Hand-over note, visit to a contract screening laboratory

They want a benchtop dispenser that fires counted inkjet drops of DMSO or water into microplates. They run their machines all day, mend them themselves and pay for the parts. We expect to build 400 a year.

**It must take**
- Plates to ANSI/SLAS 1 (127.76 x 85.48 mm), 6 to 47 mm tall, up to 0.3 kg, up to 1536 wells. Every well must come under every head, with the plate's rim within 3 mm of the nozzles.
- Their disposable cassette: frame 98 x 37.5 x 3 mm with a 20 mm thumb tab in front, and eight heads at 9 mm. Each head has an open cup on top and six pads (3 by 2 at 2.3 mm), centred 9.9 mm behind the cup. Cups are filled by pipette with the cassette in the machine and its heads live. The operator must see which cup is next, and have a place for the source plate.

**Use**
- Gloved hands load plates from the front, without reaching inside. They won't accept a door.
- Ready to fire within 6 s of loading.
- Nothing within reach may press harder than 75 N. One button must stop all motion, even if the software hangs.
- Splashes of DMSO, wiped off with ethanol.
- Worn cassette contacts changed within 30 minutes, with hand tools.

**Limits**
- At most 520 wide, 420 deep and 260 mm high with the plate drawn in; 16 kg, so that one person can carry it.
- 100 to 240 V mains, 120 W at most; USB to a PC; IEC 61010-1.

**Money**
- Build cost near €3,500. We are an instrument builder with our own milling and sheet-metal shop. The tooling budget covers two moulds, and there is none for castings.

---

**What the wells and the loading ask of the stage**

The wells of a 1536-well plate span 105.75 x 69.75 mm, and the heads span 63 mm. So the plate must travel 169 x 70 mm under the cassette. Loading in front of the case stretches this to 235 x 130 mm. Plates from 6 to 47 mm tall need 41 mm of lift; the stage has 48.5 mm.

| Choice | Taken | Alternative | Why it loses |
|---|---|---|---|
| What moves | Plate | Cassette | Open cups and 48 contacts would travel 169 x 70 mm |
| Stage | X carries Z, Z carries Y on two rods | Cross table under the plate | At loading the plate's middle is 27 mm ahead of the case's foot, so a fixed Y guide would stick out; its rails would lie under the drops |
| Contacts | Block comes forward, then down | Fixed bridge above the pads | It hinders lifting the cassette out |
| Clamp opener | Fixed plate at the bay's left wall | Motor on the holder | One more driven lead across Z and Y |
| Base, 455 x 337 x 6 mm | Aluminium, 2.5 kg | Steel, 7.2 kg | The machine would weigh 18.8 kg |

**Fitting the travel into the case**

Travel, holder and clamp roller need 235 + 68 + 74 = 377 mm. The bay is 395 mm wide, and the supports and walls bring the case to 470 mm. At the rear, the tail bar's screws stop 2 mm short of the bay wall. The tail passes over the electronics, so they add no depth. The bay is a closed moulded tray, and the rods reach in over its lip.

**A cantilevered plate holder**

Two 8 mm hardened rods run in 45 mm ball bushes. At the farthest well, 0.3 kg bends them by 3 N x 155³ / (3 x 210,000 x 402) = 0.04 mm, which is little against the drop gap. The holder's nest leaves the plate 1.1 mm of play, half the pitch of 1536 wells. A sprung corner lever therefore pushes the plate to the front and right with 4 to 5 N. At the loading place its roller meets the fixed plate at the bay's wall and opens the lever at any height.

The deck leaves 2 mm of metal under the cassette. A 6 mm plate at full lift has its rim 0.5 mm under the deck and 1.9 mm under the dies. A light beam 1.5 mm below the deck finds the real top of each plate first.

**Drives that a hand can stop**

Moving masses are estimates; ramps are 5 m/s².

| Axis | Needs | Has |
|---|---|---|
| X: belt, 40 mm a turn | 2.1 kg x 5 + 5 N drag = 16 N | 26 N, stalls at 33 N |
| Z: screw, 2 mm lead | 1.3 kg = 13 N, plus friction | 50 N, limited to 60 N |
| Y: screw, 16 mm lead | 0.8 kg x 5 + 5 N drag = 9 N | 20 N, peak 30 N |
| Contact crank | 0.29 N m to press the pins | 0.6 N m, limited to 0.5 |

These peaks depend on the drivers' current limits: at full torque the Y motor could give 2π x 0.26 / 0.016 = 102 N before friction. Nothing in the model sets Y's limit yet; it needs shunts like Z's. Without screw friction, Z's 0.33 A would give 2π x 0.12 x 0.33 / 0.8 / 0.002 = 156 N, not 60. A 55 N spring sets the belt's tension, then two screws lock the idler bracket. A bearing at the tip of the X motor's shaft takes roughly two thirds of that pull. X runs on one 15 mm rail with two blocks. A 30 N push on the holder at loading puts 30 x 256 / 15 = 512 N on them, against 4.61 kN each.

**Pressing 48 pins without crushing a finger**

One gearmotor turns a 17 mm crank, which pushes a shuttle. Slots at 45° in the shuttle carry the block's rollers, and L-shaped grooves lead the block 17 mm forward, then 14 mm down. The crank ends at dead centre, so the pins stay pressed without current.

A rigid crank would give 0.5 / (0.017 x sin 20°) = 86 N at 20° before the end. So it pushes through a spring preloaded to 0.84 N/mm x 45 mm = 38 N. The pins need 48 x 0.5 = 24 N and the return spring 6 N, so the link stays shut in normal use. If something lies under the block, the crank stalls or the link gives. The link has 15 mm, more than the drop, and reaches 50 N at their end. End switches watch the shuttle, so the pins stay dead if it hasn't arrived.

A blue LED shines through a slot over each cup. With the block down, the hood stands 1.5 mm behind the cups' middles, so a pipette has to lean forward.

**Two moulds, and the rest from stock**

| Pieces | Material | Process and what it asks |
|---|---|---|
| Top and front covers | ABS, polyurethane paint | Injection moulding: 3.5 mm walls, draft; two slides for the beam's notches |
| Recess wall | 5052 sheet, 1.5 mm | Laser and bend |
| Panels, bay wall, bulkhead, electronics cover | DC01 steel, 1 or 1.2 mm | Laser and bend; bare earth seats |
| Base, deck, beam, carriages, brackets, holder, crank | 6061-T6 | Machined; inside corners rounded for the cutter |
| Cam plates, shuttle plates, pusher | 6061-T6, anodised | Milled; acetal rollers run on them |
| Y rods | Hardened shaft steel | Turned; flats milled where annealed |
| Pins; rollers | 303 stainless; acetal | Turned |
| Pin guide | PPS-GF40 | Milled; bears soldering heat |
| Contact housing, idler guard | PA12 | Printed, which saves a third and fourth mould |
| Springs | Spring steel; 304 for the clamp | Coiled |
| Boards | FR4 | Reflowed |

Motors, rails, bushes, bearings, belt, spring pins, ionizer, sensors and the 108 W supply are bought. The Y and Z motors come with their screws as shafts, which saves couplings.

**Leads across moving joints**

A 14-core ribbon rolls at 25 mm radius between the floor and the X carriage. Three high-flex leads cross Z in one loop of 22 mm radius. The leads of the gearmotor, ionizer and light receiver lie in a 3 mm groove under the contact base, clear of the stage. A bulkhead separates the mains from the bay.

**Assembly and repair**

1. X beam, rail and drive go on the base.
2. The X carriage is built aside and mounted; then the belt, Z carriage, rods and holder follow.
3. Electronics and deck supports go in.
4. The deck is built complete on the bench and set on dowels.
5. Covers and panels close the case.

To change the contacts, undo four top cover screws, two in the hood and three in the carrier. Guide, pins and board come out as one piece. Two of the cover's screws are reached from below, so the machine has to overhang the bench: by 23 mm at one side, then at the other, with all four feet still on it.

**Check against the brief**

| Target | Verdict |
|---|---|
| Size | Met: 470 x 376 x 232 mm of 520 x 420 x 260, over mains switch and top studs |
| 16 kg | Met: 14.1 kg |
| Plates, wells, heads | Met: wells need 169 x 70 mm of the stage's 235 x 130, plates 41 mm of its 48.5 mm lift; the cassette has 0.15 mm of play all round |
| Rim within 3 mm | Met: 1.9 mm for a 6 mm plate at full lift |
| Loading from the front, no door | Met: the holder comes 73 mm out; about 10 mm of the plate stays within the bay's mouth |
| Cups open, next cup shown, source plate | Met, with the leaning pipette; the plate's seat is on top |
| Ready in 6 s | To be tested: 0.9 + 2.4 + 0.9 + 0.8 = 5.0 s for X, Z, Y and the contacts in series, without ramps |
| 75 N | To be tested: current limits are meant to hold Y to 30 N, Z to 60 N (73 N downward, with its weight) and the contact block to 51 N; Y's shunts must be added and Z's set lower. But the gearmotor's swing may carry the crank on, and a block held 2 mm before the corner could then get 86 N, or more if held closer to it |
| Stop button | To be tested: it clears the drives' supply latch without the controller; no axis has a brake, so Z needs one if it sinks |
| 120 W, 100 to 240 V, USB | Power to be tested: the 4 A fuse passes 96 W at 24 V; inlet and USB are met |
| DMSO and ethanol | To be tested: a scratch through the paint bares the ABS, which DMSO attacks, so the covers need a resistant plastic such as polypropylene before moulds are cut |
| IEC 61010-1 | To be tested |
| Contacts in 30 minutes | To be tested: nine screws |
| Running all day | Not shown: the life of nuts, rollers, bushes and moving leads has to be worked out from the laboratory's plates per day |
| €3,500 | Not costed; served by two moulds, stock material, screw motors and the unpowered clamp |

Weak spots, of which the first, second and last stay open:
- About 30 N of hand force on the extended holder is estimated to bring the bushes to their static rating. The holder needs a rest under it at the loading place, or larger bushes.
- The link covers the drop, not the whole 31 mm stroke. A block held early on its way forward is spared only by the motor's current limit, 0.5 N m. At the start that gives 0.5 / (0.017 x sin 35°) = 51 N at most, and near the corner 0.5 / 0.017 = 29 N, too little to open the link, so the crank stalls; the pins need 30 x 0.017 x sin 35° = 0.29 N m. A limit of 0.68 N m would give 40 N near the corner and open the link, and a block held 2 mm before the corner could get 117 N. Even at 0.5 N m the rotor's swing may carry the crank on. Such a block then uses up the link 1 mm before the end, where the crank is again at 20° and can give 86 N; held between 2 and 1 mm before, it can get still more. So the link needs the whole 31 mm, with a longer rod and spring, and a right shuttle plate whose step doesn't stop it sooner; at the same preload and rate it would end at 38 + 0.84 x 31 = 64 N. The force on a held block must then be measured under 75 N before release.
- When the block is held up, the crank would need 0.64 N m to open the link. Its limit is 0.5 N m, so it stalls instead, unless the block is nearly down.
- The gap above the hood is open, and the block rises toward the window's edge, though with under 5 N.
- One worn pin costs the whole soldered pin board. The laboratory pays for it, and must be asked.

design.py (build123d, millimetres) builds the pieces and their assembly, and ends with product, the parts list, where each made piece names the folder of its shop programs. Its other words: bodies: what moves as one, the first standing still; joins: how the copies of a body hold; joints: a tree, each at 0 in the pose drawn; stops: copies that meet at the end of a range; couples: gears, screws, belts and cables; followers: pushed along until they touch; springs: their two ends; cables: drawn only; order: each copy with the way it comes from, and how far; show: about six seconds of the product at work; yearly: how many are made in a year; spec: the ratings, loads, sizes and flows of such a product; drives: what moves each axis; tools: tool points with their payload; unit: two parts of one bought reducer or screw. Part 1 of 5:

FILE: design.py
import functools
import math
from dataclasses import dataclass

from build123d import *

# Pieces are drawn about the origin of the unit that they belong to: case, stage, holder or contact unit.

# Case
WIDTH, DEPTH, HEIGHT = 470, 373, 230
WALL, DRAFT, SLIGHT_DRAFT = 3.5, 1, 0.6
COVER_FOOT, SEAM, SEAM_GAP, SKIRT = 12, 169, 0.5, 199  # heights: lower edge, seam between the covers, top cover's skirt
LEAN, CHEEK, CHEEK_LEAN = 3.5, 27, 4.5  # the front leans back, and so does the rear edge of the white cheeks
BROW_R, EDGE_R, MOUTH_R = 20, 4, 3
BAY_HALF, SILL, BAY_DEPTH, BAY_R, BAY_BLEND = 197.5, 77.5, 135, 11, 6
BAY_DRAFT, BAY_TILT = 2, 2.5  # the floor rises by both together
LIP_HALF, LIP_TOP, LIP_R = 189.5, 98, 14
RECESS_RIGHT, RECESS_BACK, RECESS_R, RECESS_T = 58, 72, 8, 1.5
WING_FOOT_Y, WING_FOOT_W = (34, 58), 13
WINDOW_W, WINDOW_TOP = 104, 218.5
SEAT_AT, SEAT_SIZE, SEAT_RIM, SEAT_HEIGHT, SEAT_NUB = (146.5, 80), (128.6, 86.4), 2, 1, 2.4  # takes an ANSI/SLAS 1 source plate
BUTTON_X, BUTTON_Z = 178, 47
BEAM_Y, BEAM_Z, BEAM_NOTCH = 24, 166.5, 5  # the light beam that finds the plate's top
BOSS_D, INSERT_D, INSERT_L, TOP_POST, FRONT_POST = 9, 5, 6, 40, 30  # standoffs keep the bosses short
RIB_T, RIB_H, RIB_X, SHORT_RIB_X, RIB_Y, GUSSET = 2, 10, (-165, -100, 100, 165), (-33, 33), (210, 290), 16  # ribs that let the top bear a monitor
SIDE_X, PANEL_T, PANEL_R, PANEL_TOP, PANEL_FLANGE = 230.5, 1.2, 1.2, 206, 16
REAR_Y = DEPTH - WALL - 0.15  # outer face of the rear panel
FOOT_D, FOOT_H, FOOT_SEAT = 20, 15, 4.2

# Frame
BASE_HALF, BASE_Y, BASE_T = 227.5, (29, 366), 6
FLOOR = FOOT_H + BASE_T
DECK_HALF, DECK_Y, DECK_Z, DECK_T = 229, (31, 135), 168, 5
DECK_TOP = DECK_Z + DECK_T
SUPPORT_X, SUPPORT_T, SUPPORT_Y, SUPPORT_COLUMN, SUPPORT_ARM = 210, 12, 48, 30, 22
STRIKE_X, STRIKE_T, STRIKE_Y, STRIKE_FOOT = -191, 6, (32.5, 66), 107
WALL_TIE_AT, WALL_TIE_L = (10, 110), 4  # a clinched standoff ties the black wall behind the stage to the rear panel
LINER_T, LINER_R, LINER_TOP = 1, 1.5, 200
LINER_Y = (102, REAR_Y - PANEL_T - WALL_TIE_L + LINER_T)
DOWEL_D, DOWEL_L, SMALL_DOWEL_D, SMALL_DOWEL_L = 5, 10, 3, 14
PRESS, SLIP, BEARING_PRESS = 0.02, 0.02, 0.01  # a dowel's holes are reamed so much under and over, and a bearing's seat is bored so much under
SEAT_PLAY, SEAT_SHOULDER = 0.05, 1.2  # of the channels that rails and blocks lie in
DOWEL_SLOT_L, DOWEL_SLOT_DEPTH = 6, 5  # for the X beam's right dowel

# Stage: x from its middle
STAGE_X = 117
X_RANGE, Z_RANGE, Y_RANGE = [-235, 0], [-1, 47.5], [-84, 46]
X_RAIL_Y, X_RAIL_L, X_BLOCK_X, X_BEAM, X_BEAM_HALF = 229, 350, 30, 20, 192
BUMPER_D, BUMPER_L, BUMPER_SLEEVE, BUMPER_GAP = 14, 22, (4.3, 8, 24), 0.3  # the carriage's edge meets the left one so far past the range
TUNNEL_X, TUNNEL_W, TUNNEL_H = (-132, -58), 24, 8  # cable ways under the X beam; the left one lies beyond the Z motor's reach
BELT_Y, BELT_W, BELT_PITCH, BELT_BACK, BELT_LAND, BELT_TOOTH, PULLEY_TEETH = 254, 6, 2, 0.38, 0.25, 0.7, 20
PULLEY_X, IDLER_X, IDLER_BRACKET_T, IDLER_LUG = -192, 188, 10, (14, 6)
IDLER_TOE, IDLER_FOOT_X, IDLER_FOOT_Y, IDLER_FOOT_T, IDLER_TRAVEL = 150, (196, 212), 212, 15, 2
BELT_SPRING_X, BELT_SPRING_Z, BELT_SPRING_D, BELT_SPRING_WIRE, BELT_SPRING_COILS, BELT_SPRING_FREE = (180, 200), 29, 8, 1.2, 9, 27.5  # 55 N
X_MOTOR_Y, X_SHAFT_L, X_SHAFT_FLAT = 268, 24, 20
X_BRACKET_W, X_BRACKET_LIP, BELT_WINDOW = 42, (12, 1.5), (10, 20, 3.2)  # the lip's bore and thickness
CARRIAGE_T, CARRIAGE_HALF, CARRIAGE_Y, CARRIAGE_NOSE = 8, 62, (169, 247), (-42, 38, 143)
CARRIAGE_CORNER, CLIP_TAB = (19, 12), (49.5, 137)
CLAMP_BAR, CLAMP_GROOVE, CLAMP_GROOVES, CLAMP_SQUEEZE = (40, 17, 6), (7.6, 1.2, 1.44), 19, 0.08
GUARD_T, GUARD_TOP, GUARD_FOOT, GUARD_HALF, GUARD_Y = 2, 62, (10, 3), 13.5, (249.6, 264.6)
UPRIGHT_X, UPRIGHT_T, UPRIGHT_Y, UPRIGHT_TOP, UPRIGHT_TOE = 56.5, 8, (178, 202), 150, 171
UPRIGHT_HOLE_Y, UPRIGHT_HOLE_Z = (182, 189), (100, 126)  # two pairs of M3 holes
UPRIGHT_SPINE = (11, 8)  # width and depth of the rail's seat
Z_SCREW_AT, Z_SCREW_D, Z_SCREW_L, Z_LEAD = (22, 190), 6, 110, 2
Z_STOP_X, Z_COLLAR, Z_OVERRUN = 52, (12, 8), 0.5  # hard stops, so far past both ends of the range
Z_RAIL_Z, Z_BLOCK_Z, Z_PLATE_T, Z_PLATE_Z, Z_EAR_X = 108, 84, 6, (78, 123), (-69, 82)  # at the upper stop the plate passes 2 mm under the contact base
NUT_SEAT_Z, NUT_BRACKET = 94, (20, 37, 10)
ROD_X, ROD_Z, ROD_D, ROD_L, ROD_EDGE, ROD_FLAT = 41, 108.5, 8, 260, 0.5, (76, 2)
BUSH_D, BUSH_L, BUSH_BOSS = 15, 45, 18
BUSH_PLAY, BUSH_SHOULDER, BUSH_SCREW_X, WASHER = 0.02, 1.5, 52, (9, 3.2, 0.8)
Y_MOTOR_X, Y_MOTOR_Z, Y_SCREW_D, Y_SCREW_L, Y_LEAD = -10.5, 101, 8, 150, 16
TAIL_T, TAIL_H, TAIL_GAP, TAIL_SOCKET, Y_NUT_RECESS = 10, 16, 1.5, 6, 4
FIN_T, X_FLAG_X, Z_FIN_X, Y_FIN_AT = 3, -28, -8, (32, 95.5)  # what the home switches see

# Plate holder: from the middle of the microplate, z from the face that it lies on
HOLDER_Y, HOLDER_Z, HOLDER_T = 57.5, 114, 9.5
NEST = (-64.8, 64.1, -43, 43.6)  # inner faces of the guides round an ANSI/SLAS 1 plate
HOLDER_HALF, HOLDER_EDGES, HOLDER_WINDOW = 60, (-40, 43), (33, 20)
GUIDE_T, GUIDE_H, GUIDE_LEAD_IN, GUIDE_L, SIDE_GUIDE_L, SHOULDER = 3.8, 3.7, 1, 14, 12, 4
FRONT_GUIDE_X, SIDE_GUIDE_Y, REAR_GUIDE_X = 38, 21, 33
ROD_TIP, HOLDER_TAIL = -8, 67  # the tails meet the bushes' bosses 1 mm past the range
PIVOT, NOSE, STOP_PIN = (-29, 52), (-70, 73), (-49, 52)
LEVER_Z, LEVER_T, LEVER_SWING = 0.3, 5, 12.5  # the swing ends only after the left bumper has stopped the stage
JAW, JAW_RUN = (-62.2, 41), 3.4  # the middle of its flat when shut
JAW_ROLLER, JAW_ROLLER_Z, JAW_RELIEF = (-65.3, 41.9), -0.7, (10.6, 0.2)  # shut, it stands 1.2 mm inside the plate's rounded corner
SPRING_X, SPRING_Z, SPRING_Y, SPRING_D, SPRING_WIRE, SPRING_COILS, SPRING_FREE = -13.5, -4.75, (33, 51), 5, 0.7, 14, 23  # 5 N at the jaw
ROLLER_D, ROLLER_W, ROLLER_EDGE, ROLLER_PLAY, STOP_SLOT = 8, 4, 0.3, 0.1, 3.4
PIN_D, PIN_PRESS, JOURNAL_D, PIN_PLAY, PIN_HEAD = 4, 0.03, 5, 0.06, (7, 1)
SHORT_PIN, LONG_PIN = (4.3, 9), (8.8, 15)  # lengths of journal and shank

# Contact unit and cassette: x from their middle
CONTACT_X = -20
HEADS, HEAD_PITCH, PAD_PITCH = 8, 9, 2.3
CASSETTE_W, CASSETTE_Y, CASSETTE_T, TAB_D, TAB_Y = 98, (36.5, 74), 3, 20, 27
CASSETTE_WINDOW, STRIP, CUP_Y, CUP = (73, 21), (7.5, 23, 0.5), 52.5, (5, 7.5, 3.5)
POCKET_PLAY, POCKET_LEAD_IN, DROP_WINDOW = 0.15, 1, ((-39, 39), (42.5, 65))
REACH, DROP = 17, 14  # the block's stroke: forward, then down
PIN_Y, PIN_TIP, SPRING_PIN_D, SPRING_PIN_TRAVEL = 79.4, 182, 1.07, 3  # pressed 2.5 as drawn, and 2 with all play taken up
SPRING_PIN_COLLAR, SPRING_PIN_TAIL, PLUNGER_D, COLLAR_STEP_Y = (1.6, 0.8), 0.8, 0.7, 82.5
HOUSING_HALF, HOUSING_Y, HOUSING_Z, HOUSING_WALL = 41, (71, 112), (189, 216), 2
HOUSING_KNEE, HOUSING_UNDERCUT, HOUSING_WAIST, HOUSING_R, SLOT_W, SLOT_TOP = 204, 3, (37.5, 194), 6, 1.2, 201
GRIP_AT, GRIP_D, GRIP_L, GRIP_HOLE = (75.5, 197), 3, 14, 2.95
INNER_HALF, GUIDE_Y, PIN_BOARD_Y, PIN_BOARD_Z, BOARD_T = 35.5, (76.3, 91), (74.9, 124), 196.4, 1.6
CARRIER_Y, CARRIER_TOP, CAM_PIN_Y, CAM_PIN_Z = (83, 143), 212, (107, 137), 207
CARRIER_WINDOW, CARRIER_PLAY, GUIDE_FIX_Y, SPRING_PIN_HOLE = (26, 91, 135), 0.1, 87, 1  # the window: half its width, front and rear
CONTACT_BASE_T, CONTACT_BASE_Y = 4, (76.5, 216)
SHUTTLE_X, SHUTTLE_T, SHUTTLE_Y, SHUTTLE_Z, SHUTTLE_BLOCK_Y = 41.5, 4, (100, 194), (186, 214), 181
SHUTTLE_RAIL_Y, SHUTTLE_RAIL_SINK, SHUTTLE_FLOOR_Y, SHUTTLE_FLOOR_T, SADDLE_HALF = 167, 1, (158, 200), 7, 14
SHUTTLE_RUN_OUT = (0.5, 0.3)  # its slots run on so far above and below the rollers' way, so that their ends never hold the block
CAM_X, CAM_T, CAM_BACK, CAM_TOP, CAM_GROOVE, CAM_PLAY = 46, 8, 146, 216, 5.7, 0.05
CRANK_Y, CRANK_Z, CRANK_X, CRANK_T, THROW = 171, 200, 46, 7, 17
CRANK_STOP_AT = (156.5, 193.05)  # its flank lands on this pin at dead centre
LINK_X, LINK_Z, LINK_TRAVEL, LINK_LUG, LINK_PLAY = 32, 206, 15, 12, 0.03  # the sprung link between crank and shuttle gives by more than the block's drop
PUSHER_HALF, PUSHER_T, PUSHER_PLAY, PADDLE_T, PADDLE_Z, LEDGE_Z = 8.5, 10, 0.15, 6, (198.5, 220), 195
LINK_SPRING_D, LINK_SPRING_WIRE, LINK_SPRING_COILS, LINK_SPRING_FREE = 9.5, 1.1, 30, 106  # 38 N as fitted, 50 N after the whole drop
RETURN_X, RETURN_Y, RETURN_Z = 24, (163.5, 208.5), 182
RETURN_SPRING_D, RETURN_SPRING_WIRE, RETURN_SPRING_COILS, RETURN_SPRING_FREE = 9, 0.7, 36, 38  # 2 N drawn in, 6 N with the block down
RETURN_SPRING_TENSION = 1.2  # newtons that are wound into its closed coils
END_FIN_W, END_SWITCH_EARLY = 6, 0.5  # an end switch trips so far before the stroke ends; the crank then creeps on to its stop
GEAR_BRACKET_X, GEAR_BRACKET_T, GEAR_BRACKET_LIP = 53.5, 8.5, (11, 1)
IONIZER_AT, IONIZER = (82, 75), (16, 56, 18)

# Electrics
SUPPLY_AT, SUPPLY = (76, 317), (129, 97, 30)
INLET_X, INLET_Z, EARTH_AT, BOND_AT, WALL_BOND_AT = 178, 46, [(156 + 12 * k, 276) for k in range(4)], (148, 61), (305, 42)
MAIN_BOARD_AT, MAIN_BOARD, USB_X = (-66, 323), (140, 86), 45
HEAD_BOARD_AT, HEAD_BOARD = (-140, 112), (110, 44)
STAGE_BOARD_AT, STAGE_BOARD = (-2, 155.5), (78, 23)
STANDOFF_H, POST_H, LID_X, LID_Y, LID_LIP = 6, 50, (-149, 214), (265, 363), 8
BULKHEAD_LEFT, BULKHEAD_FOOT, CABLE_WAY_H = -145, (-45, 171, 11), 16
TRUNK_D, BUNDLE_D, LEAD_D, CLIP_REACH, CLIP_T, CLIP_W = 6, 4.5, 3, 9, 1.2, 10
DUCT_X, DUCT_Y, DUCT_W, DUCT_DEPTH, DUCT_NOTCH = (-82, 50), 117, 10, 3, 11  # a groove in the deck takes its leads under the contact base
RECEIVER_CLIP_AT, MOTOR_CLIP_AT, DUCT_CLIP_X, CAM_CLIP_Z, END_CLIP_AT = (195, 62), (128, 126), 56, 190, (-58.5, 166)
NUT_CLIP_Y, EAR_CLIP_AT, CLIP_SPACER = 198.5, (81, 91), (3.2, 6, 12)
Z_LOOP_Z, LEAD_BEND = (100, 124), 3.7  # where the Z loop's moving and fixed leg begin to turn over; a lead's bend radius in diameters
Z_LOOP_SHOULDER = (3, 15)  # from there to the shoulders of its arch: inward, up
LOOP_Y, RIBBON_T, RIBBON_PITCH, RIBBON_CORES, FLAT_CLIP_REACH, FLAT_CLIP_T = 155.5, 1, 1.27, 14, 12, 1
FLAT_CORES, BUTTON_LEAD_Y, LEADS_CLIP_AT, DECK_CLIP_AT = 8, 112, (-146, 178), (-168, 201)
MAIN_SOCKETS = {"stage": (8, -43), "deck": (-14, -43), "x home": (-44, -36), "button": (-3, -24), "x motor": (-63, -12), "x encoder": (-63, 14), "supply": (62, -12), "usb": (USB_X, 43)}
HEAD_SOCKETS = {"trunk": (-32, 22), "pins": (55, -2), "sender": (-49, 0), "receiver": (13, 17), "ionizer": (2, 17), "motor": (-9, 17), "in": (25.5, 17), "out": (38, 17)}
STAGE_SOCKETS = {"trunk": (39, 0), "z motor": (8, -6), "y home": (9, 6), "y motor": (-8, -6), "y encoder": (-31, -6), "z home": (-31, 6)}

# Catalogue sizes
RAIL_15 = dict(w=15, h=10, waist=12.6, pitch=40, sink=4.5, top=16, gap=4, block=(42.1, 26.7, 32), holes=(20, 25), deep=4)
RAIL_9 = dict(w=9, h=6.5, waist=7.4, pitch=20, sink=3.5, top=10, gap=2, block=(28.9, 18.9, 20), holes=(10, 15), deep=3)
LONG_RAIL_9 = {**RAIL_9, "block": (39.9, 29.9, 20), "holes": (16, 15)}
SHORT_RAIL_L = 80
BEARING_683, BEARING_683_RACE = (3, 7, 3), 4.3
BEARING_625, BEARING_625_RACE = (5, 16, 5), 8.5
BEARING_686, BEARING_686_RACE = (6, 13, 5), 8.2
LINK_ROD = dict(d=6, length=80, thread=5, tip=9.5, neck=(3.9, 2.4), head=(10, 4.5))  # shoulder screw ISO 7379
ANCHOR = dict(d=3, length=12, neck=2, tip=3)  # grooved pin DIN 1469; its neck lies so far from the tip
NEMA_17, NEMA_14, MOTOR_PILOT = dict(side=42.3, holes=31), dict(side=35.2, holes=26), 22
X_MOTOR_L, Y_MOTOR_L, Z_MOTOR_L, ENCODER = 40, 34, 28, (30, 12)
SWITCH_HOLES, SWITCH_BASE, SWITCH_H, SWITCH_GAP = 20, (27, 7, 2.5), 9.5, 5
PITCH = {2: 0.4, 2.5: 0.45, 3: 0.5, 4: 0.7, 5: 0.8}
CLEARANCE = {2: 2.4, 2.5: 2.9, 3: 3.4, 4: 4.5}
HEAD_D = {2: 3.8, 2.5: 4.5, 3: 5.5, 4: 7}
STANDOFF_FLATS, STANDOFF_STUD = {3: 5.5, 4: 7}, {3: 4, 4: 5}
CAP, BUTTON, SUNK, STANDOFF = "ISO4762", "ISO7380", "ISO10642", "standoff"
CLINCH_HOLE = 4.2

# Sizes that follow from these
X_BEAM_TOP = FLOOR + X_BEAM
CARRIAGE_Z = X_BEAM_TOP + RAIL_15["top"]
CARRIAGE_TOP = CARRIAGE_Z + CARRIAGE_T
PULLEY_R = PULLEY_TEETH * BELT_PITCH / (2 * math.pi)
PULLEY_Z = round(CARRIAGE_Z - BELT_BACK - PULLEY_R, 2)
X_BEARING_Y = X_MOTOR_Y - X_SHAFT_L
X_BRACKET_T = X_SHAFT_L + X_BRACKET_LIP[1]
Z_PLATE_Y = UPRIGHT_Y[1] + RAIL_9["top"]
Z_PLATE_BACK = Z_PLATE_Y + Z_PLATE_T
TAIL_Y = Z_PLATE_BACK + TAIL_GAP - Y_RANGE[0]
CONTACT_FLOOR = DECK_TOP + CONTACT_BASE_T
SHUTTLE_RAIL_Z = CONTACT_FLOOR - SHUTTLE_RAIL_SINK
SHUTTLE_SEAT_Z = SHUTTLE_RAIL_Z + RAIL_9["top"]
SHUTTLE_FLOOR_Z = CONTACT_FLOOR + RAIL_9["top"]
SHUTTLE_FLOOR_TOP = SHUTTLE_FLOOR_Z + SHUTTLE_FLOOR_T
STROKE = REACH + DROP
PADDLE_Y = CRANK_Y + STROKE - THROW - ROLLER_D / 2  # the face that the crank's roller pushes
LINK_SPRING_Y = (SHUTTLE_FLOOR_Y[1], PADDLE_Y + LINK_ROD["length"])
CRANK_START = math.degrees(math.acos((STROKE - THROW) / THROW))
CRANK_RANGE = [0, round(180 - CRANK_START, 1)]  # it ends at dead centre, so the pins stay pressed without current
CARRIER_Z = PIN_BOARD_Z + BOARD_T
POCKET_Z = DECK_TOP - CASSETTE_T
REAR_INNER = REAR_Y - PANEL_T
HEAD_X = [(k - (HEADS - 1) / 2) * HEAD_PITCH for k in range(HEADS)]

CASE = Location()
STAGE = Pos(STAGE_X, 0, 0)
HOLDER = Pos(STAGE_X, HOLDER_Y, HOLDER_Z)
CONTACT = Pos(CONTACT_X, 0, 0)
UP, DOWN, LEFT, RIGHT, FRONT, REAR = (0, 0, 1), (0, 0, -1), (-1, 0, 0), (1, 0, 0), (0, -1, 0), (0, 1, 0)
SIDES, HANDS = (-1, 1), ((-1, "Left"), (1, "Right"))
ON = (Align.CENTER, Align.CENTER, Align.MIN)
UNDER = (Align.CENTER, Align.CENTER, Align.MAX)


def tan(degrees):
    return math.tan(math.radians(degrees))


def front_y(z):
    return (z - COVER_FOOT) * tan(LEAN)


def cheek_y(z):
    return CHEEK + (z - COVER_FOOT) * tan(CHEEK_LEAN)


def facing(point, way, x_dir=None):
    """A place whose z points that way."""
    return Location(Plane(origin=point, z_dir=way, x_dir=x_dir or ((0, 1, 0) if abs(way[0]) == 1 else (1, 0, 0))))


def point(place, x=0, y=0, z=0):
    return [round(v, 3) for v in (place * Pos(x, y, z)).position]


def across(y):
    """The plane at y, drawn in x and z; it extrudes to the front."""
    return Plane.XZ.offset(-y)


def about(middle, width):
    return middle - width / 2, middle + width / 2


def grid(at, half_x, half_y):
    return [(at[0] + i * half_x, at[1] + j * half_y) for i in SIDES for j in SIDES]


def block(x, y, z, mode=Mode.ADD):
    """A box between pairs of coordinates."""
    with Locations((sum(x) / 2, sum(y) / 2, sum(z) / 2)):
        Box(abs(x[1] - x[0]), abs(y[1] - y[0]), abs(z[1] - z[0]), mode=mode)


def patch(u, v, radius=0, mode=Mode.ADD):
    """A rectangle between pairs of coordinates."""
    with Locations((sum(u) / 2, sum(v) / 2)):
        size = abs(u[1] - u[0]), abs(v[1] - v[0])
        RectangleRounded(*size, radius, mode=mode) if radius else Rectangle(*size, mode=mode)


def outline(*corners, mode=Mode.ADD):
    """A polygon; a corner (u, v, r) is rounded."""
    area = sum(a[0] * b[1] - b[0] * a[1] for a, b in zip(corners, corners[1:] + corners[:1]))
    face = Face(Wire.make_polygon([c[:2] for c in (corners if area > 0 else corners[::-1])]))
    for u, v, radius in (c for c in corners if len(c) == 3):
        face = face.fillet_2d(radius, [face.vertices().sort_by_distance((u, v, 0))[0]])
    add(face, mode=mode)


def slot(a, b, width, mode=Mode.ADD):
    with Locations(((a[0] + b[0]) / 2, (a[1] + b[1]) / 2)):
        SlotCenterToCenter(math.dist(a, b), width, rotation=math.degrees(math.atan2(b[1] - a[1], b[0] - a[0])), mode=mode)


def turned(*profile):
    """The solid that a profile of (radius, z) sweeps about z."""
    return Solid.revolve(Face(Wire.make_polygon([(r, 0, z) for r, z in profile])), 360, Axis.Z)


def bore(places, d, depth, lead_in=0.0, point=False):
    """Holes from each place inward, with a chamfer at the mouth and, if blind, the drill's point."""
    mouth = [(d / 2 + lead_in, 0), (d / 2, -lead_in)] if lead_in else [(d / 2, 0)]
    with Locations(*places):
        add(turned((0, 0), *mouth, (d / 2, -depth), (0, -depth - (d / 2 * tan(20) if point else 0))), mode=Mode.SUBTRACT)


SCREWED_JOINTS = []


@dataclass
class Screws:
    """Like screws of one joint: where their heads bear, the way the heads face, and the thickness that they clamp."""

    name: str
    head: str
    d: float
    length: float
    seats: list
    out: tuple
    grip: float
    unit: Location = CASE

    def __post_init__(self):
        SCREWED_JOINTS.append(self)

    def places(self, below=0.0, unit=None):
        shift = (unit or self.unit).inverse() * self.unit
        return [shift * facing(seat, self.out) * Pos(0, 0, -below) for seat in self.seats]


def clearance_holes(screws, sunk=0.0, unit=None):
    """Their holes in the clamped piece; sunk: how far the seat lies under the face."""
    hole, head = CLEARANCE[screws.d] / 2, 1.12 * screws.d
    if screws.head == SUNK:
        profile = [(0, sunk), (head + 0.05 + sunk, sunk), (hole, hole - head - 0.05)]
    elif sunk:
        profile = [(0, sunk), (HEAD_D[screws.d] / 2 + 0.25, sunk), (HEAD_D[screws.d] / 2 + 0.25, 0), (hole, 0)]
    else:
        profile = [(0, 0), (hole, 0)]
    with Locations(*screws.places(unit=unit)):
        add(turned(*profile, (hole, -screws.grip), (0, -screws.grip)), mode=Mode.SUBTRACT)


def tapped_holes(screws, through=0.0, unit=None, but=None):
    """Their threads: through a piece of that thickness, or blind, with the tap drill going deeper; but: the seat of one that is left out."""
    pitch, r = PITCH[screws.d], screws.d / 2
    thread = math.ceil(screws.length - screws.grip + 1.5 * pitch)
    core, drilled = r - pitch / 2, thread + 3 * pitch
    end = [(r, -through), (0, -through)] if through else [(r, -thread), (core, -thread), (core, -drilled), (0, -drilled - core * tan(20))]
    with Locations(*[place for seat, place in zip(screws.seats, screws.places(screws.grip, unit)) if seat != but]):
        add(turned((0, 0), (r, 0), *end), mode=Mode.SUBTRACT)


DOWELLED_JOINTS = []


@dataclass
class Dowels:
    """Like dowels, each pressed through a piece until it is flush: where they end, the way they stand out, and that piece's thickness."""

    name: str
    d: float
    length: float
    seats: list
    out: tuple
    grip: float
    unit: Location = CASE

    def __post_init__(self):
        DOWELLED_JOINTS.append(self)

    places = Screws.places


def pressed_holes(dowels, unit=None):
    bore(dowels.places(-dowels.grip, unit), dowels.d - PRESS, dowels.grip, 0.3)


def slip_holes(dowels, through=0.0, gap=0.0, but=None):
    """Their holes in the piece that they locate, which lies so far off the other; but: the seat of one that stands in a slot."""
    mouths = [place * Rot(180, 0, 0) for seat, place in zip(dowels.seats, dowels.places(-dowels.grip - gap)) if seat != but]
    bore(mouths, dowels.d + SLIP, through or dowels.length - dowels.grip - gap + 1.5, 0.3, not through)


FEET = [(x * 203, y) for x in SIDES for y in (41, 347)]
SUPPORT_SCREW_Y, SUPPORT_DOWEL_Y, LID_POSTS = (60, 125), 92, [(x, y) for x in (LID_X[0] + 6, LID_X[1] - 6) for y in (276, 357)]
X_RAIL_HOLES = [k * RAIL_15["pitch"] for k in range(-4, 5)]
BUMPER_X = CARRIAGE_HALF - STAGE_X - X_RANGE[0] + BUMPER_GAP + BUMPER_D / 2
SHORT_RAIL_HOLES = [(k - 1.5) * RAIL_9["pitch"] for k in range(4)]
MAIN_BOARD_HOLES = grid((0, 0), MAIN_BOARD[0] / 2 - 5, MAIN_BOARD[1] / 2 - 5) + [(USB_X - 17, 38), (-30, -38), (26, -38)]
HEAD_BOARD_HOLES = grid((0, 0), HEAD_BOARD[0] / 2 - 4, HEAD_BOARD[1] / 2 - 4)
STAGE_BOARD_HOLES = [(s * 21, 0) for s in SIDES]
X_HOME_AT = (STAGE_X + X_RANGE[0] + X_FLAG_X, CARRIAGE_NOSE[2] - FIN_T / 2)
Z_HOME_AT = (Z_FIN_X, Z_PLATE_BACK - FIN_T / 2)
END_SWITCH_AT = [(-SHUTTLE_X - SHUTTLE_T / 2, CRANK_Y + s * (STROKE / 2 + END_FIN_W / 2 - END_SWITCH_EARLY)) for s in SIDES]
BEAM_HOLDER_X, BEAM_HOLDER = 212, (16, 28, 8)
CLIPS_AT, LEAD_CLIPS_AT, RIBBON_CLIPS_AT = [DECK_CLIP_AT, LEADS_CLIP_AT], [(x, BUTTON_LEAD_Y) for x in (-130, -10, 110)], [(x, LOOP_Y) for x in (-36, 25)]
LOOP_CLIP_X, FLAT_CLIP_H = (CLIP_TAB[0] + CARRIAGE_HALF) / 2, 2 * FLAT_CLIP_T + RIBBON_T


def on_board(at, holes, z):
    return [(at[0] + x, at[1] + y, z) for x, y in holes]


FOOT_SCREWS = Screws("Foot screw", CAP, 4, 10, [(x, y, FOOT_H - FOOT_SEAT) for x, y in FEET], DOWN, FOOT_SEAT)
SUPPORT_SCREWS = Screws("Support screw", BUTTON, 4, 16, [(s * SUPPORT_X, y, FOOT_H) for s in SIDES for y in SUPPORT_SCREW_Y], DOWN, BASE_T)
DECK_SCREWS = Screws("Deck screw", CAP, 4, 12, [(s * SUPPORT_X, y, DECK_TOP) for s in SIDES for y in SUPPORT_SCREW_Y], UP, DECK_T)
FRONT_COVER_SCREWS = Screws("Front cover screw", CAP, 4, 35, [(s * SUPPORT_X, SUPPORT_Y + SUPPORT_COLUMN, z) for s in SIDES for z in (56, 133)], REAR, SUPPORT_COLUMN)
TOP_COVER_SCREWS = Screws("Top cover screw", CAP, 4, 10, [(s * 222.5, 75, DECK_Z) for s in SIDES], DOWN, DECK_T)
FRONT_STANDOFFS = Screws("Front standoff", STANDOFF, 4, FRONT_POST, [(x, SUPPORT_Y - FRONT_POST, z) for x, _, z in FRONT_COVER_SCREWS.seats], REAR, 0)
TOP_STANDOFFS = Screws("Top standoff", STANDOFF, 4, TOP_POST, [(x, y, DECK_TOP + TOP_POST) for x, y, _ in TOP_COVER_SCREWS.seats], DOWN, 0)
SKIRT_SCREWS = Screws("Skirt screw", BUTTON, 3, 8, [(s * 150, DEPTH - 0.05, SKIRT + 5) for s in SIDES], REAR, DEPTH - 0.05 - REAR_Y)
SIDE_SCREWS = Screws("Side screw", BUTTON, 3, 6, [(s * 221, y, FOOT_H - PANEL_T) for s in SIDES for y in (100, 215, 325)], DOWN, PANEL_T)
REAR_SCREWS = Screws("Rear screw", BUTTON, 3, 6, [(s * 221, REAR_Y, z) for s in SIDES for z in (40, 112, 184)], REAR, PANEL_T)
LINER_SCREWS = [Screws(f"{side} wall screw", BUTTON, 3, 8, [(s * (SUPPORT_X + SUPPORT_T / 2 + LINER_T), 110, z) for z in (FLOOR + 11, DECK_Z - 11)], (s, 0, 0), LINER_T) for s, side in HANDS]
WALL_TIE_SCREW = Screws("Wall tie screw", BUTTON, 3, 5, [(WALL_TIE_AT[0], REAR_Y, WALL_TIE_AT[1])], REAR, PANEL_T)
RECESS_SCREWS = Screws("Recess screw", BUTTON, 3, 6, [(x, RECESS_BACK + 11, DECK_TOP + RECESS_T) for x in (-165, -90)], UP, RECESS_T)
WING_SCREWS = Screws("Wing screw", BUTTON, 3, 6, [(RECESS_RIGHT + 8.5, y, DECK_TOP + RECESS_T) for y in (WING_FOOT_Y[0] + 5, WING_FOOT_Y[1] - 5)], UP, RECESS_T)
STRIKE_SCREWS = Screws("Strike screw", SUNK, 3, 12, [(STRIKE_X, y, DECK_TOP) for y in (39, 59.5)], UP, DECK_T)
BEAM_HOLDER_SCREWS = Screws("Beam holder screw", CAP, 3, 12, [(s * BEAM_HOLDER_X + x, 39, DECK_TOP) for s in SIDES for x in (-4, 4)], UP, DECK_T)
IONIZER_SCREWS = Screws("Ionizer screw", CAP, 3, 8, [(IONIZER_AT[0], IONIZER_AT[1] + s * (IONIZER[1] / 2 + 5), DECK_TOP + 3) for s in SIDES], UP, 3)

X_BEAM_SCREWS = Screws("X beam screw", BUTTON, 4, 16, [(x, X_RAIL_Y, FOOT_H) for x in (-168, -100, -20, 60, 140)], DOWN, BASE_T)
X_RAIL_SCREWS = Screws("X rail screw", CAP, 3, 12, [(x, X_RAIL_Y, X_BEAM_TOP + RAIL_15["h"] - RAIL_15["sink"]) for x in X_RAIL_HOLES], UP, RAIL_15["h"] - RAIL_15["sink"])
BUMPER_SCREWS = Screws("Bumper screw", CAP, 4, 30, [(s * BUMPER_X, X_RAIL_Y, X_BEAM_TOP + BUMPER_SLEEVE[2]) for s in SIDES], UP, BUMPER_SLEEVE[2])
X_BRACKET_SCREWS = Screws("X bracket screw", BUTTON, 4, 12, [(PULLEY_X + s * 12, BELT_Y, FOOT_H) for s in SIDES], DOWN, BASE_T)
X_MOTOR_SCREWS = Screws("X motor screw", CAP, 3, 25, [(x, X_MOTOR_Y - 21.5, z) for x, z in grid((PULLEY_X, PULLEY_Z), *[NEMA_17["holes"] / 2] * 2)], FRONT, 21.5)
IDLER_BRACKET_SCREWS = Screws("Idler bracket screw", CAP, 4, 20, [(sum(IDLER_FOOT_X) / 2, X_RAIL_Y + s * 11.5, FLOOR + IDLER_FOOT_T) for s in SIDES], UP, IDLER_FOOT_T)
IDLER_SCREW = Screws("Idler screw", CAP, 4, 20, [(IDLER_X, BELT_Y + 5, PULLEY_Z)], REAR, 10)
GUARD_SCREWS = Screws("Guard screw", BUTTON, 3, 8, [(IDLER_X + GUARD_HALF + GUARD_FOOT[0] / 2, y, FLOOR + GUARD_FOOT[1]) for y in (253.5, 261)], UP, GUARD_FOOT[1])
X_HOME_SCREWS = Screws("X home screw", CAP, 3, 8, [(X_HOME_AT[0], X_HOME_AT[1] + s * SWITCH_HOLES / 2, FLOOR + SWITCH_BASE[2]) for s in SIDES], UP, SWITCH_BASE[2])

X_BLOCK_SCREWS = Screws("X block screw", CAP, 3, 8, [(x, y, CARRIAGE_Z + 4.5) for s in SIDES for x, y in grid((s * X_BLOCK_X, X_RAIL_Y), RAIL_15["holes"][0] / 2, RAIL_15["holes"][1] / 2)], UP, 4.5, STAGE)
BELT_CLAMP_SCREWS = Screws("Belt clamp screw", CAP, 3, 10, [(x, y, CARRIAGE_Z + 4.5) for x, y in grid((0, BELT_Y), 11, 5.5)], UP, 4.5, STAGE)
X_FLAG_SCREWS = Screws("X flag screw", BUTTON, 3, 8, [(X_FLAG_X + s * 5, CARRIAGE_NOSE[2] - FIN_T, CARRIAGE_Z + CARRIAGE_T / 2) for s in SIDES], FRONT, FIN_T, STAGE)
Z_MOTOR_SCREWS = Screws("Z motor screw", CAP, 3, 8, [(x, y, CARRIAGE_Z + 4.5) for x, y in grid(Z_SCREW_AT, *[NEMA_14["holes"] / 2] * 2)], UP, 4.5, STAGE)
UPRIGHT_SCREWS = Screws("Upright screw", CAP, 4, 16, [(s * UPRIGHT_X, y, CARRIAGE_Z) for s in SIDES for y in (175, 187)], DOWN, CARRIAGE_T, STAGE)
Z_RAIL_SCREWS = Screws("Z rail screw", CAP, 3, 8, [(s * UPRIGHT_X, UPRIGHT_Y[1] + 3, Z_RAIL_Z + z) for s in SIDES for z in SHORT_RAIL_HOLES], REAR, 3, STAGE)
Z_HOME_SCREWS = Screws("Z home screw", CAP, 3, 8, [(Z_HOME_AT[0], Z_HOME_AT[1] + s * SWITCH_HOLES / 2, CARRIAGE_TOP + SWITCH_BASE[2]) for s in SIDES], UP, SWITCH_BASE[2], STAGE)
Z_BLOCK_SCREWS = Screws("Z block screw", CAP, 3, 6, [(x, Z_PLATE_Y + 3.5, z) for s in SIDES for x, z in grid((s * UPRIGHT_X, Z_BLOCK_Z), RAIL_9["holes"][1] / 2, RAIL_9["holes"][0] / 2)], REAR, 3.5, STAGE)
Y_MOTOR_SCREWS = Screws("Y motor screw", CAP, 3, 8, [(x, Z_PLATE_Y + 4, z) for x, z in grid((Y_MOTOR_X, Y_MOTOR_Z), *[NEMA_17["holes"] / 2] * 2)], REAR, 4, STAGE)
NUT_BRACKET_SCREWS = Screws("Nut bracket screw", CAP, 3, 10, [(Z_SCREW_AT[0] + s * 5.5, Z_PLATE_Y + 4, NUT_SEAT_Z - NUT_BRACKET[2] / 2) for s in SIDES], REAR, 4, STAGE)
Z_NUT_SCREWS = Screws("Z nut screw", CAP, 3, 10, [(Z_SCREW_AT[0], Z_SCREW_AT[1] + s * 9.5, NUT_SEAT_Z + 3.5) for s in SIDES], UP, 3.5, STAGE)
Y_HOME_SCREWS = Screws("Y home screw", CAP, 3, 8, [(Y_FIN_AT[0] + s * SWITCH_HOLES / 2, Z_PLATE_BACK + SWITCH_BASE[2], Y_FIN_AT[1]) for s in SIDES], REAR, SWITCH_BASE[2], STAGE)
BUSH_SCREWS = Screws("Bush screw", BUTTON, 3, 6, [(s * BUSH_SCREW_X, Z_PLATE_BACK + WASHER[2], ROD_Z) for s in SIDES], REAR, WASHER[2], STAGE)
TAIL_SCREWS = Screws("Tail screw", BUTTON, 4, 12, [(s * ROD_X, TAIL_Y + TAIL_T, ROD_Z) for s in SIDES], REAR, TAIL_T - TAIL_SOCKET, STAGE)
Y_NUT_SCREWS = Screws("Y nut screw", CAP, 3, 8, [(Y_MOTOR_X + x, TAIL_Y + TAIL_T - Y_NUT_RECESS + 3.5, Y_MOTOR_Z + z) for x, z in ((8, 0), (0, 8), (-8, 0), (0, -8))], REAR, 3.5, STAGE)
HOLDER_WEB = HOLDER_Z - ROD_Z - ROD_D / 2 + ROD_FLAT[1]
HOLDER_SCREWS = Screws("Holder screw", SUNK, 3, 8, [(s * ROD_X, y, 0) for s in SIDES for y in (1, 56)], UP, HOLDER_WEB, HOLDER)

CONTACT_FRONT_SCREWS = Screws("Contact front screw", BUTTON, 3, 8, [(x, 81, CONTACT_FLOOR) for x in (-35, 0, 35)], UP, CONTACT_BASE_T, CONTACT)
CONTACT_REAR_SCREWS = Screws("Contact rear screw", BUTTON, 3, 8, [(s * 20, 126, CONTACT_FLOOR) for s in SIDES], UP, CONTACT_BASE_T, CONTACT)
CAM_SCREWS = Screws("Cam screw", SUNK, 3, 10, [(s * (CAM_X + CAM_T / 2), y, DECK_TOP) for s in SIDES for y in (104, 140)], DOWN, CONTACT_BASE_T, CONTACT)
SHUTTLE_RAIL_SCREWS = Screws("Shuttle rail screw", CAP, 3, 6, [(0, SHUTTLE_RAIL_Y + y, SHUTTLE_RAIL_Z + 3) for y in SHORT_RAIL_HOLES], UP, 3, CONTACT)
SHUTTLE_BLOCK_SCREWS = Screws("Shuttle block screw", CAP, 3, 6, [(x, y, SHUTTLE_SEAT_Z + 3.5) for x, y in grid((0, SHUTTLE_BLOCK_Y), LONG_RAIL_9["holes"][1] / 2, LONG_RAIL_9["holes"][0] / 2)], UP, 3.5, CONTACT)
SHUTTLE_SCREWS = [Screws(f"{side} shuttle screw", SUNK, 3, 10, [(s * (SHUTTLE_X + SHUTTLE_T), y, SHUTTLE_FLOOR_Z + 3.5) for y in (163, 176, 189)], (s, 0, 0), SHUTTLE_T, CONTACT) for s, side in HANDS]
END_SWITCH_SCREWS = Screws("End switch screw", CAP, 3, 6, [(x + s * SWITCH_HOLES / 2, y, CONTACT_FLOOR + SWITCH_BASE[2]) for x, y in END_SWITCH_AT for s in SIDES], UP, SWITCH_BASE[2], CONTACT)
GEAR_BRACKET_SCREWS = Screws("Gear bracket screw", SUNK, 3, 10, [(GEAR_BRACKET_X + GEAR_BRACKET_T / 2, CRANK_Y + s * 14, DECK_TOP) for s in SIDES], DOWN, CONTACT_BASE_T, CONTACT)
GEAR_MOTOR_SCREWS = Screws("Gear motor screw", CAP, 3, 8, [(GEAR_BRACKET_X + GEAR_BRACKET_T - 4, y, z) for y, z in grid((CRANK_Y, CRANK_Z), *[11 / math.sqrt(2)] * 2)], LEFT, 4, CONTACT)
PIN_GUIDE_SCREWS = Screws("Pin guide screw", CAP, 2.5, 20, [(x, GUIDE_FIX_Y, CARRIER_TOP - 2.5) for x in (-24, 0, 24)], UP, CARRIER_TOP - 2.5 - PIN_BOARD_Z, CONTACT)
HOUSING_SCREWS = Screws("Housing screw", SUNK, 3, 12, [(s * 31, 97, HOUSING_Z[1]) for s in SIDES], UP, HOUSING_Z[1] - CARRIER_TOP, CONTACT)

SUPPLY_SCREWS = Screws("Supply screw", SUNK, 3, 8, [(x, y, FOOT_H + 1) for x, y in grid(SUPPLY_AT, 52.5, 38.5)], DOWN, BASE_T - 1)  # the supply takes 3 mm of screw
INLET_SCREWS = Screws("Inlet screw", SUNK, 3, 8, [(INLET_X, REAR_Y + 3, INLET_Z + s * 20) for s in SIDES], REAR, 3)
CLIP_SCREWS = Screws("Clip screw", BUTTON, 3, 8, [(x, y + CLIP_REACH, FLOOR + 2 * CLIP_T) for x, y in CLIPS_AT + LEAD_CLIPS_AT], UP, 2 * CLIP_T)
RIBBON_CLIP_SCREWS = Screws("Ribbon clip screw", BUTTON, 3, 8, [(x, y + FLAT_CLIP_REACH, FLOOR + FLAT_CLIP_H) for x, y in RIBBON_CLIPS_AT], UP, FLAT_CLIP_H)
LOOP_STANDOFF = Screws("Loop standoff", STANDOFF, 3, STANDOFF_H, [(LOOP_CLIP_X, LOOP_Y + s * FLAT_CLIP_REACH, CARRIAGE_TOP) for s in SIDES], UP, 0, STAGE)
LOOP_CLIP_SCREW = Screws("Loop clip screw", BUTTON, 3, 6, [(x, y, z + STANDOFF_H + FLAT_CLIP_H) for x, y, z in LOOP_STANDOFF.seats], UP, FLAT_CLIP_H, STAGE)
EARTH_SCREWS = Screws("Earth screw", CAP, 4, 6, [(x, y, FLOOR + 0.8) for x, y in EARTH_AT], UP, 0.8)
BOND_SCREW = Screws("Bond screw", BUTTON, 4, 8, [(BOND_AT[0], REAR_Y, BOND_AT[1])], REAR, PANEL_T)
WALL_BOND_SCREW = Screws("Wall bond screw", BUTTON, 4, 8, [(SUPPORT_X + SUPPORT_T / 2 + LINER_T, *WALL_BOND_AT)], RIGHT, LINER_T)
BULKHEAD_SCREWS = Screws("Bulkhead screw", BUTTON, 3, 6, [(x, LID_Y[0] - 5, FLOOR + LINER_T) for x in (-30, 58, 146)], UP, LINER_T)
MAIN_STANDOFFS = Screws("Main standoff", STANDOFF, 3, STANDOFF_H, on_board(MAIN_BOARD_AT, MAIN_BOARD_HOLES, FLOOR), UP, 0)
HEAD_STANDOFFS = Screws("Head standoff", STANDOFF, 3, STANDOFF_H, on_board(HEAD_BOARD_AT, HEAD_BOARD_HOLES, DECK_TOP), UP, 0)
STAGE_STANDOFFS = Screws("Stage standoff", STANDOFF, 3, STANDOFF_H, on_board(STAGE_BOARD_AT, STAGE_BOARD_HOLES, CARRIAGE_TOP), UP, 0, STAGE)
LID_STANDOFFS = Screws("Lid standoff", STANDOFF, 3, POST_H, [(x, y, FLOOR) for x, y in LID_POSTS], UP, 0)
MAIN_BOARD_SCREWS = Screws("Main board screw", BUTTON, 3, 5, on_board(MAIN_BOARD_AT, MAIN_BOARD_HOLES, FLOOR + STANDOFF_H + BOARD_T), UP, BOARD_T)
HEAD_BOARD_SCREWS = Screws("Head board screw", BUTTON, 3, 5, on_board(HEAD_BOARD_AT, HEAD_BOARD_HOLES, DECK_TOP + STANDOFF_H + BOARD_T), UP, BOARD_T)
STAGE_BOARD_SCREWS = Screws("Stage board screw", BUTTON, 3, 5, on_board(STAGE_BOARD_AT, STAGE_BOARD_HOLES[:1], CARRIAGE_TOP + STANDOFF_H + BOARD_T), UP, BOARD_T, STAGE)
LID_SCREWS = Screws("Lid screw", BUTTON, 3, 6, [(x, y, FLOOR + POST_H + LINER_T) for x, y in LID_POSTS], UP, LINER_T)


def clip_screws(name, clips, unit=CASE, under=0):
    """The screws of like-facing clips; under: what else they clamp."""
    out = tuple(round(v) for v in clips[0].z_axis.direction)
    return Screws(name, BUTTON, 3, 20 if under else 6, [tuple(point(clip, 0, CLIP_REACH, 2 * CLIP_T)) for clip in clips], out, 2 * CLIP_T + under, unit)


# Clips of the deck's leads, and of those that cross the Z joint: x lies along the leads, y points to the screw
RECEIVER_CLIP, MOTOR_CLIP = facing((*RECEIVER_CLIP_AT, DECK_TOP), UP, REAR), facing((*MOTOR_CLIP_AT, DECK_TOP), UP, FRONT)
DUCT_CLIP, END_CLIP = Pos(DUCT_CLIP_X, DUCT_Y, DECK_TOP), Pos(*END_CLIP_AT, CONTACT_FLOOR)
CAM_CLIP = facing((-CAM_X - CAM_T, DUCT_Y, CAM_CLIP_Z), LEFT, DOWN)
NUT_CLIP = facing((Z_SCREW_AT[0], NUT_CLIP_Y, NUT_SEAT_Z - NUT_BRACKET[2]), DOWN, LEFT)
EAR_CLIP = facing((EAR_CLIP_AT[0], Z_PLATE_BACK, EAR_CLIP_AT[1]), REAR, DOWN)
UPRIGHT_CLIP = facing((UPRIGHT_X + UPRIGHT_T / 2, UPRIGHT_HOLE_Y[1] - CLIP_REACH, UPRIGHT_HOLE_Z[0]), RIGHT, DOWN)
SPACER_PLACE = Pos(STAGE_STANDOFFS.seats[1]) * Pos(0, 0, STANDOFF_H + BOARD_T)
BOARD_CLIP = SPACER_PLACE * facing((0, CLIP_REACH, CLIP_SPACER[2]), UP, LEFT)
DECK_CLIP_SCREWS = clip_screws("Deck clip screw", [RECEIVER_CLIP, MOTOR_CLIP, DUCT_CLIP])
END_CLIP_SCREW = clip_screws("End clip screw", [END_CLIP], CONTACT)
CAM_CLIP_SCREW = clip_screws("Cam clip screw", [CAM_CLIP], CONTACT)

NUT_CLIP_SCREW = clip_screws("Nut clip screw", [NUT_CLIP], STAGE)
EAR_CLIP_SCREW = clip_screws("Ear clip screw", [EAR_CLIP], STAGE)
UPRIGHT_CLIP_SCREW = clip_screws("Upright clip screw", [UPRIGHT_CLIP], STAGE)
BOARD_CLIP_SCREW = clip_screws("Board clip screw", [BOARD_CLIP], STAGE, CLIP_SPACER[2] + BOARD_T)

# Dowelled joints and stop pins
SMALL_DOWEL, SUPPORT_DOWEL_AT = (SMALL_DOWEL_D, SMALL_DOWEL_L), [(s * SUPPORT_X, SUPPORT_DOWEL_Y) for s in SIDES]
BASE_DOWELS = Dowels("Base dowel", DOWEL_D, DOWEL_L, [(x, y, FOOT_H) for x, y in SUPPORT_DOWEL_AT + [(s * 110, X_RAIL_Y) for s in SIDES]], UP, BASE_T)
DECK_DOWELS = Dowels("Deck dowel", DOWEL_D, DOWEL_L, [(x, y, DECK_TOP) for x, y in SUPPORT_DOWEL_AT], DOWN, DECK_T)
X_BLOCK_DOWELS = Dowels("X block dowel", *SMALL_DOWEL, [(s * X_BLOCK_X, X_RAIL_Y - (RAIL_15["block"][2] + SMALL_DOWEL_D) / 2, CARRIAGE_TOP) for s in SIDES], DOWN, CARRIAGE_T, STAGE)
UPRIGHT_DOWELS = Dowels("Upright dowel", *SMALL_DOWEL, [(s * UPRIGHT_X, y, CARRIAGE_Z) for s in SIDES for y in (181, 197)], UP, CARRIAGE_T, STAGE)
Z_STOP_PINS = Dowels("Z stop pin", *SMALL_DOWEL, [(s * Z_STOP_X, Z_PLATE_Y + Z_PLATE_T / 2, CARRIAGE_Z) for s in SIDES], UP, CARRIAGE_T, STAGE)
STOP_PINS = Dowels("Stop pin", *SMALL_DOWEL, [(*STOP_PIN, -HOLDER_T)], UP, HOLDER_T, HOLDER)
JAW_PIN = Dowels("Jaw pin", BEARING_683[0], 6, [(*JAW_ROLLER, LEVER_Z + LEVER_T)], DOWN, LEVER_Z + LEVER_T - JAW_ROLLER_Z - BEARING_683[2], HOLDER)  # m6, so 2 to 16 microns tight in the bearing
CONTACT_DOWELS = Dowels("Contact dowel", SMALL_DOWEL_D, 8, [(s * 40, 126, DECK_Z) for s in SIDES], UP, DECK_T, CONTACT)
GUIDE_DOWELS = Dowels("Guide dowel", *SMALL_DOWEL, [(s * 31, GUIDE_FIX_Y, HOUSING_Z[0]) for s in SIDES], UP, PIN_BOARD_Z - HOUSING_Z[0], CONTACT)
CRANK_STOP = Dowels("Crank stop", *SMALL_DOWEL, [(GEAR_BRACKET_X + GEAR_BRACKET_T, *CRANK_STOP_AT)], LEFT, GEAR_BRACKET_T, CONTACT)


# Covers and panels


def hood(inset):
    """The top cover's outer body, or with an inset the room inside it."""
    low, top, half = SEAM - 20, HEIGHT - inset, WIDTH / 2 - inset
    front = lambda z: front_y(z) + inset
    rear = lambda z: DEPTH - inset - (z - SKIRT) * tan(SLIGHT_DRAFT)
    side = lambda z: half - (z - SEAM) * tan(DRAFT)
    with BuildPart() as body:
        with BuildSketch(Plane.YZ):
            outline((front(low), low), (rear(low), low), (rear(top), top), (front(top), top, BROW_R - inset))
        extrude(amount=WIDTH, both=True)
        with BuildSketch(Plane.XZ):
            outline((-side(low), low), (side(low), low), (side(top), top), (-side(top), top))
        extrude(amount=2 * DEPTH, both=True, mode=Mode.INTERSECT)
        fillet([e for e in body.edges() if e.center().Z > low + 1 and (abs(e.center().X) > 1 or e.center().Y > DEPTH / 2)], max(EDGE_R - inset, 1))
    return body.part


def recess_notch():
    """What the recess takes out of the top cover."""
    with BuildPart() as notch:
        with BuildSketch(Plane.XY.offset(SEAM - 1)):
            patch((-BAY_HALF, RECESS_RIGHT), (-30, RECESS_BACK - 0.6), RECESS_R - 0.6)
        extrude(amount=HEIGHT - SEAM + 10, taper=-SLIGHT_DRAFT)
    return notch.part


def under_top_cover():
    """All that lies below the top cover's rim."""
    with BuildPart() as under:
        with BuildSketch(Plane.YZ):
            outline((-60, SEAM - 40), (-60, SEAM), (cheek_y(SEAM), SEAM), (cheek_y(SKIRT), SKIRT, 3), (DEPTH + 60, SKIRT), (DEPTH + 60, SEAM - 40))
        extrude(amount=WIDTH / 2 + 60, both=True)
    return under.part


@functools.cache
def top_cover_outside():
    with BuildPart() as body:
        add(hood(0))
        add(recess_notch(), mode=Mode.SUBTRACT)
        rim = [e for e in body.edges() if -BAY_HALF - 2 < e.center().X < RECESS_RIGHT + 2 and e.center().Y < RECESS_BACK + 1 and e.bounding_box().min.Z > SEAM - 1.5 and (e.bounding_box().min.Z > HEIGHT - BROW_R - 2 or e.center().Y < 20)]
        fillet([e for e in rim if e.center().Z > SEAM], 1.5)
        with BuildSketch(Plane.XY.offset(HEIGHT)):  # the seat for a source plate: a low rim with a stud at each corner
            with Locations(SEAT_AT):
                RectangleRounded(SEAT_SIZE[0] + 2 * SEAT_RIM, SEAT_SIZE[1] + 2 * SEAT_RIM, 3 + SEAT_RIM)
                RectangleRounded(*SEAT_SIZE, 3, mode=Mode.SUBTRACT)
        extrude(amount=SEAT_HEIGHT)
        with Locations(*[(x, y, HEIGHT) for x, y in grid(SEAT_AT, SEAT_SIZE[0] / 2 + 0.8, SEAT_SIZE[1] / 2 + 0.8)]):
            Cone(2.2, 1.6, SEAT_NUB, align=ON)
    return body.part


def insert_boss(place, length):
    """A cored, drafted boss whose mouth, at the place, takes a heat-set M4 insert."""
    grow, r = tan(SLIGHT_DRAFT), INSERT_D / 2
    with Locations(place):
        add(turned((r, 0), (BOSS_D / 2, 0), (BOSS_D / 2 + length * grow, -length), (0, -length), (0, 1.2 - length), (r - (length - 1.2 - INSERT_L) * grow, 1.2 - length), (r, -INSERT_L)))


def top_cover_ribs():
    """A grid under the top that leaves out the recess and the contact unit, and gussets that tie each boss to its side wall."""
    rib = lambda middle: (middle - RIB_T / 2, middle + RIB_T / 2)
    runs = [(rib(x), (RECESS_BACK + 2 * RECESS_T if x < RECESS_RIGHT else 0, DEPTH)) for x in RIB_X]
    runs += [(rib(x), (RIB_Y[0], DEPTH)) for x in SHORT_RIB_X] + [((-WIDTH / 2, WIDTH / 2), rib(y)) for y in RIB_Y]
    for s, (x, y, _) in zip(SIDES, TOP_STANDOFFS.seats):
        runs += [((x + s * (INSERT_D / 2 + 1), s * WIDTH / 2), rib(y)), ((x - s * (INSERT_D / 2 + 1), x - s * GUSSET), rib(y))]
    with BuildPart() as ribs:
        for x, y in runs:
            with BuildSketch(Plane.XY.offset(HEIGHT - WALL)):
                patch(x, y)
            extrude(amount=-RIB_H, taper=SLIGHT_DRAFT)
    return ribs.part


@functools.cache
def make_top_cover():
    with BuildPart() as room:
        add(hood(WALL))
        add(top_cover_ribs(), mode=Mode.SUBTRACT)
    with BuildPart() as cover:
        add(top_cover_outside())
        add(room.part, mode=Mode.SUBTRACT)
        add(under_top_cover(), mode=Mode.SUBTRACT)
        for x, y, z in TOP_STANDOFFS.seats:  # their standoffs stand on the deck
            insert_boss(facing((x, y, z), DOWN), HEIGHT - WALL + 1 - z)
        with BuildSketch(across(DEPTH + 1)):  # open slots for the rear screws
            for x, _, z in SKIRT_SCREWS.seats:
                outline((x - 1.9, SKIRT - 1), (x + 1.9, SKIRT - 1), (x + 1.7, z + 1.8, 1.6), (x - 1.7, z + 1.8, 1.6))
        extrude(amount=WALL + 2, mode=Mode.SUBTRACT)
    return cover.part


def apron(inset):
    """The front cover's outer body, run on upward and to the rear; with an inset, the room inside it."""
    top, back = SEAM + 30, BAY_DEPTH + 30
    side = lambda y: WIDTH / 2 - inset + (y - cheek_y(SEAM)) * tan(DRAFT)
    under = lambda y: COVER_FOOT + inset - (y - CHEEK) * tan(SLIGHT_DRAFT)
    with BuildPart() as body:
        with BuildSketch(Plane.YZ):
            outline((inset, under(inset)), (back + inset, under(back)), (back + inset, top + inset), (front_y(top + inset) + inset, top + inset))
        extrude(amount=WIDTH, both=True)
        with BuildSketch():
            outline((-side(-5), -5), (side(-5), -5), (side(2 * back), 2 * back), (-side(2 * back), 2 * back))
        extrude(amount=2 * HEIGHT, mode=Mode.INTERSECT)
        fillet([e for e in body.edges() if e.center().Z < top - 1 and e.center().Y < back - 1], max(EDGE_R - inset, 1))
    return body.part


def bay(grown):
    """The bay's room, which narrows to the rear and blends into its lip; grown by a wall, the outside of its walls."""
    mouth = Plane(origin=(0, front_y(SILL), SILL), x_dir=(1, 0, 0), z_dir=(0, -1, -tan(BAY_TILT)))
    lead = 15
    flare = lead * tan(BAY_DRAFT) + grown
    with BuildPart() as room:
        with BuildSketch(mouth.offset(lead)):
            patch((-BAY_HALF - flare, BAY_HALF + flare), (-flare, HEIGHT), BAY_R + flare)
        extrude(amount=-BAY_DEPTH - 2 * lead, taper=BAY_DRAFT)
        split(bisect_by=across(BAY_DEPTH + grown), keep=Keep.TOP)
        fillet(room.edges().group_by(Axis.Y)[-1], BAY_BLEND + grown)
        split(bisect_by=Plane.YZ, keep=Keep.BOTTOM)
        mirror(about=Plane.YZ)
    return room.part


@functools.cache
def front_cover_outside():
    with BuildPart() as body:
        add(apron(0))
        add(bay(0), mode=Mode.SUBTRACT)
        fillet([e for e in body.edges(Select.LAST) if e.center().Y < 20 and e.center().Z < SEAM and abs(e.center().X) < BAY_HALF + 2 and e.center().Z > SILL - 2], MOUTH_R)
        with BuildSketch(across(BAY_DEPTH - BAY_BLEND)):  # the opening that the stage reaches through
            patch((-LIP_HALF, LIP_HALF), (LIP_TOP, 2 * HEIGHT), LIP_R)
        extrude(amount=-40, taper=DRAFT, mode=Mode.SUBTRACT)
    return body.part


def beam_notch(side):
    """The notch in a bay wall that the light beam passes."""
    with BuildPart() as notch:
        with BuildSketch(Plane.YZ.offset(side * (BAY_HALF + 1))):
            outline((BEAM_Y - BEAM_NOTCH / 2, BEAM_Z - BEAM_NOTCH / 2, 2.4), (BEAM_Y + BEAM_NOTCH / 2, BEAM_Z - BEAM_NOTCH / 2, 2.4), (BEAM_Y + BEAM_NOTCH / 2 + 1, SEAM + 70), (BEAM_Y - BEAM_NOTCH / 2 - 1, SEAM + 70))
        extrude(amount=WALL + 1, both=True)
    return notch.part
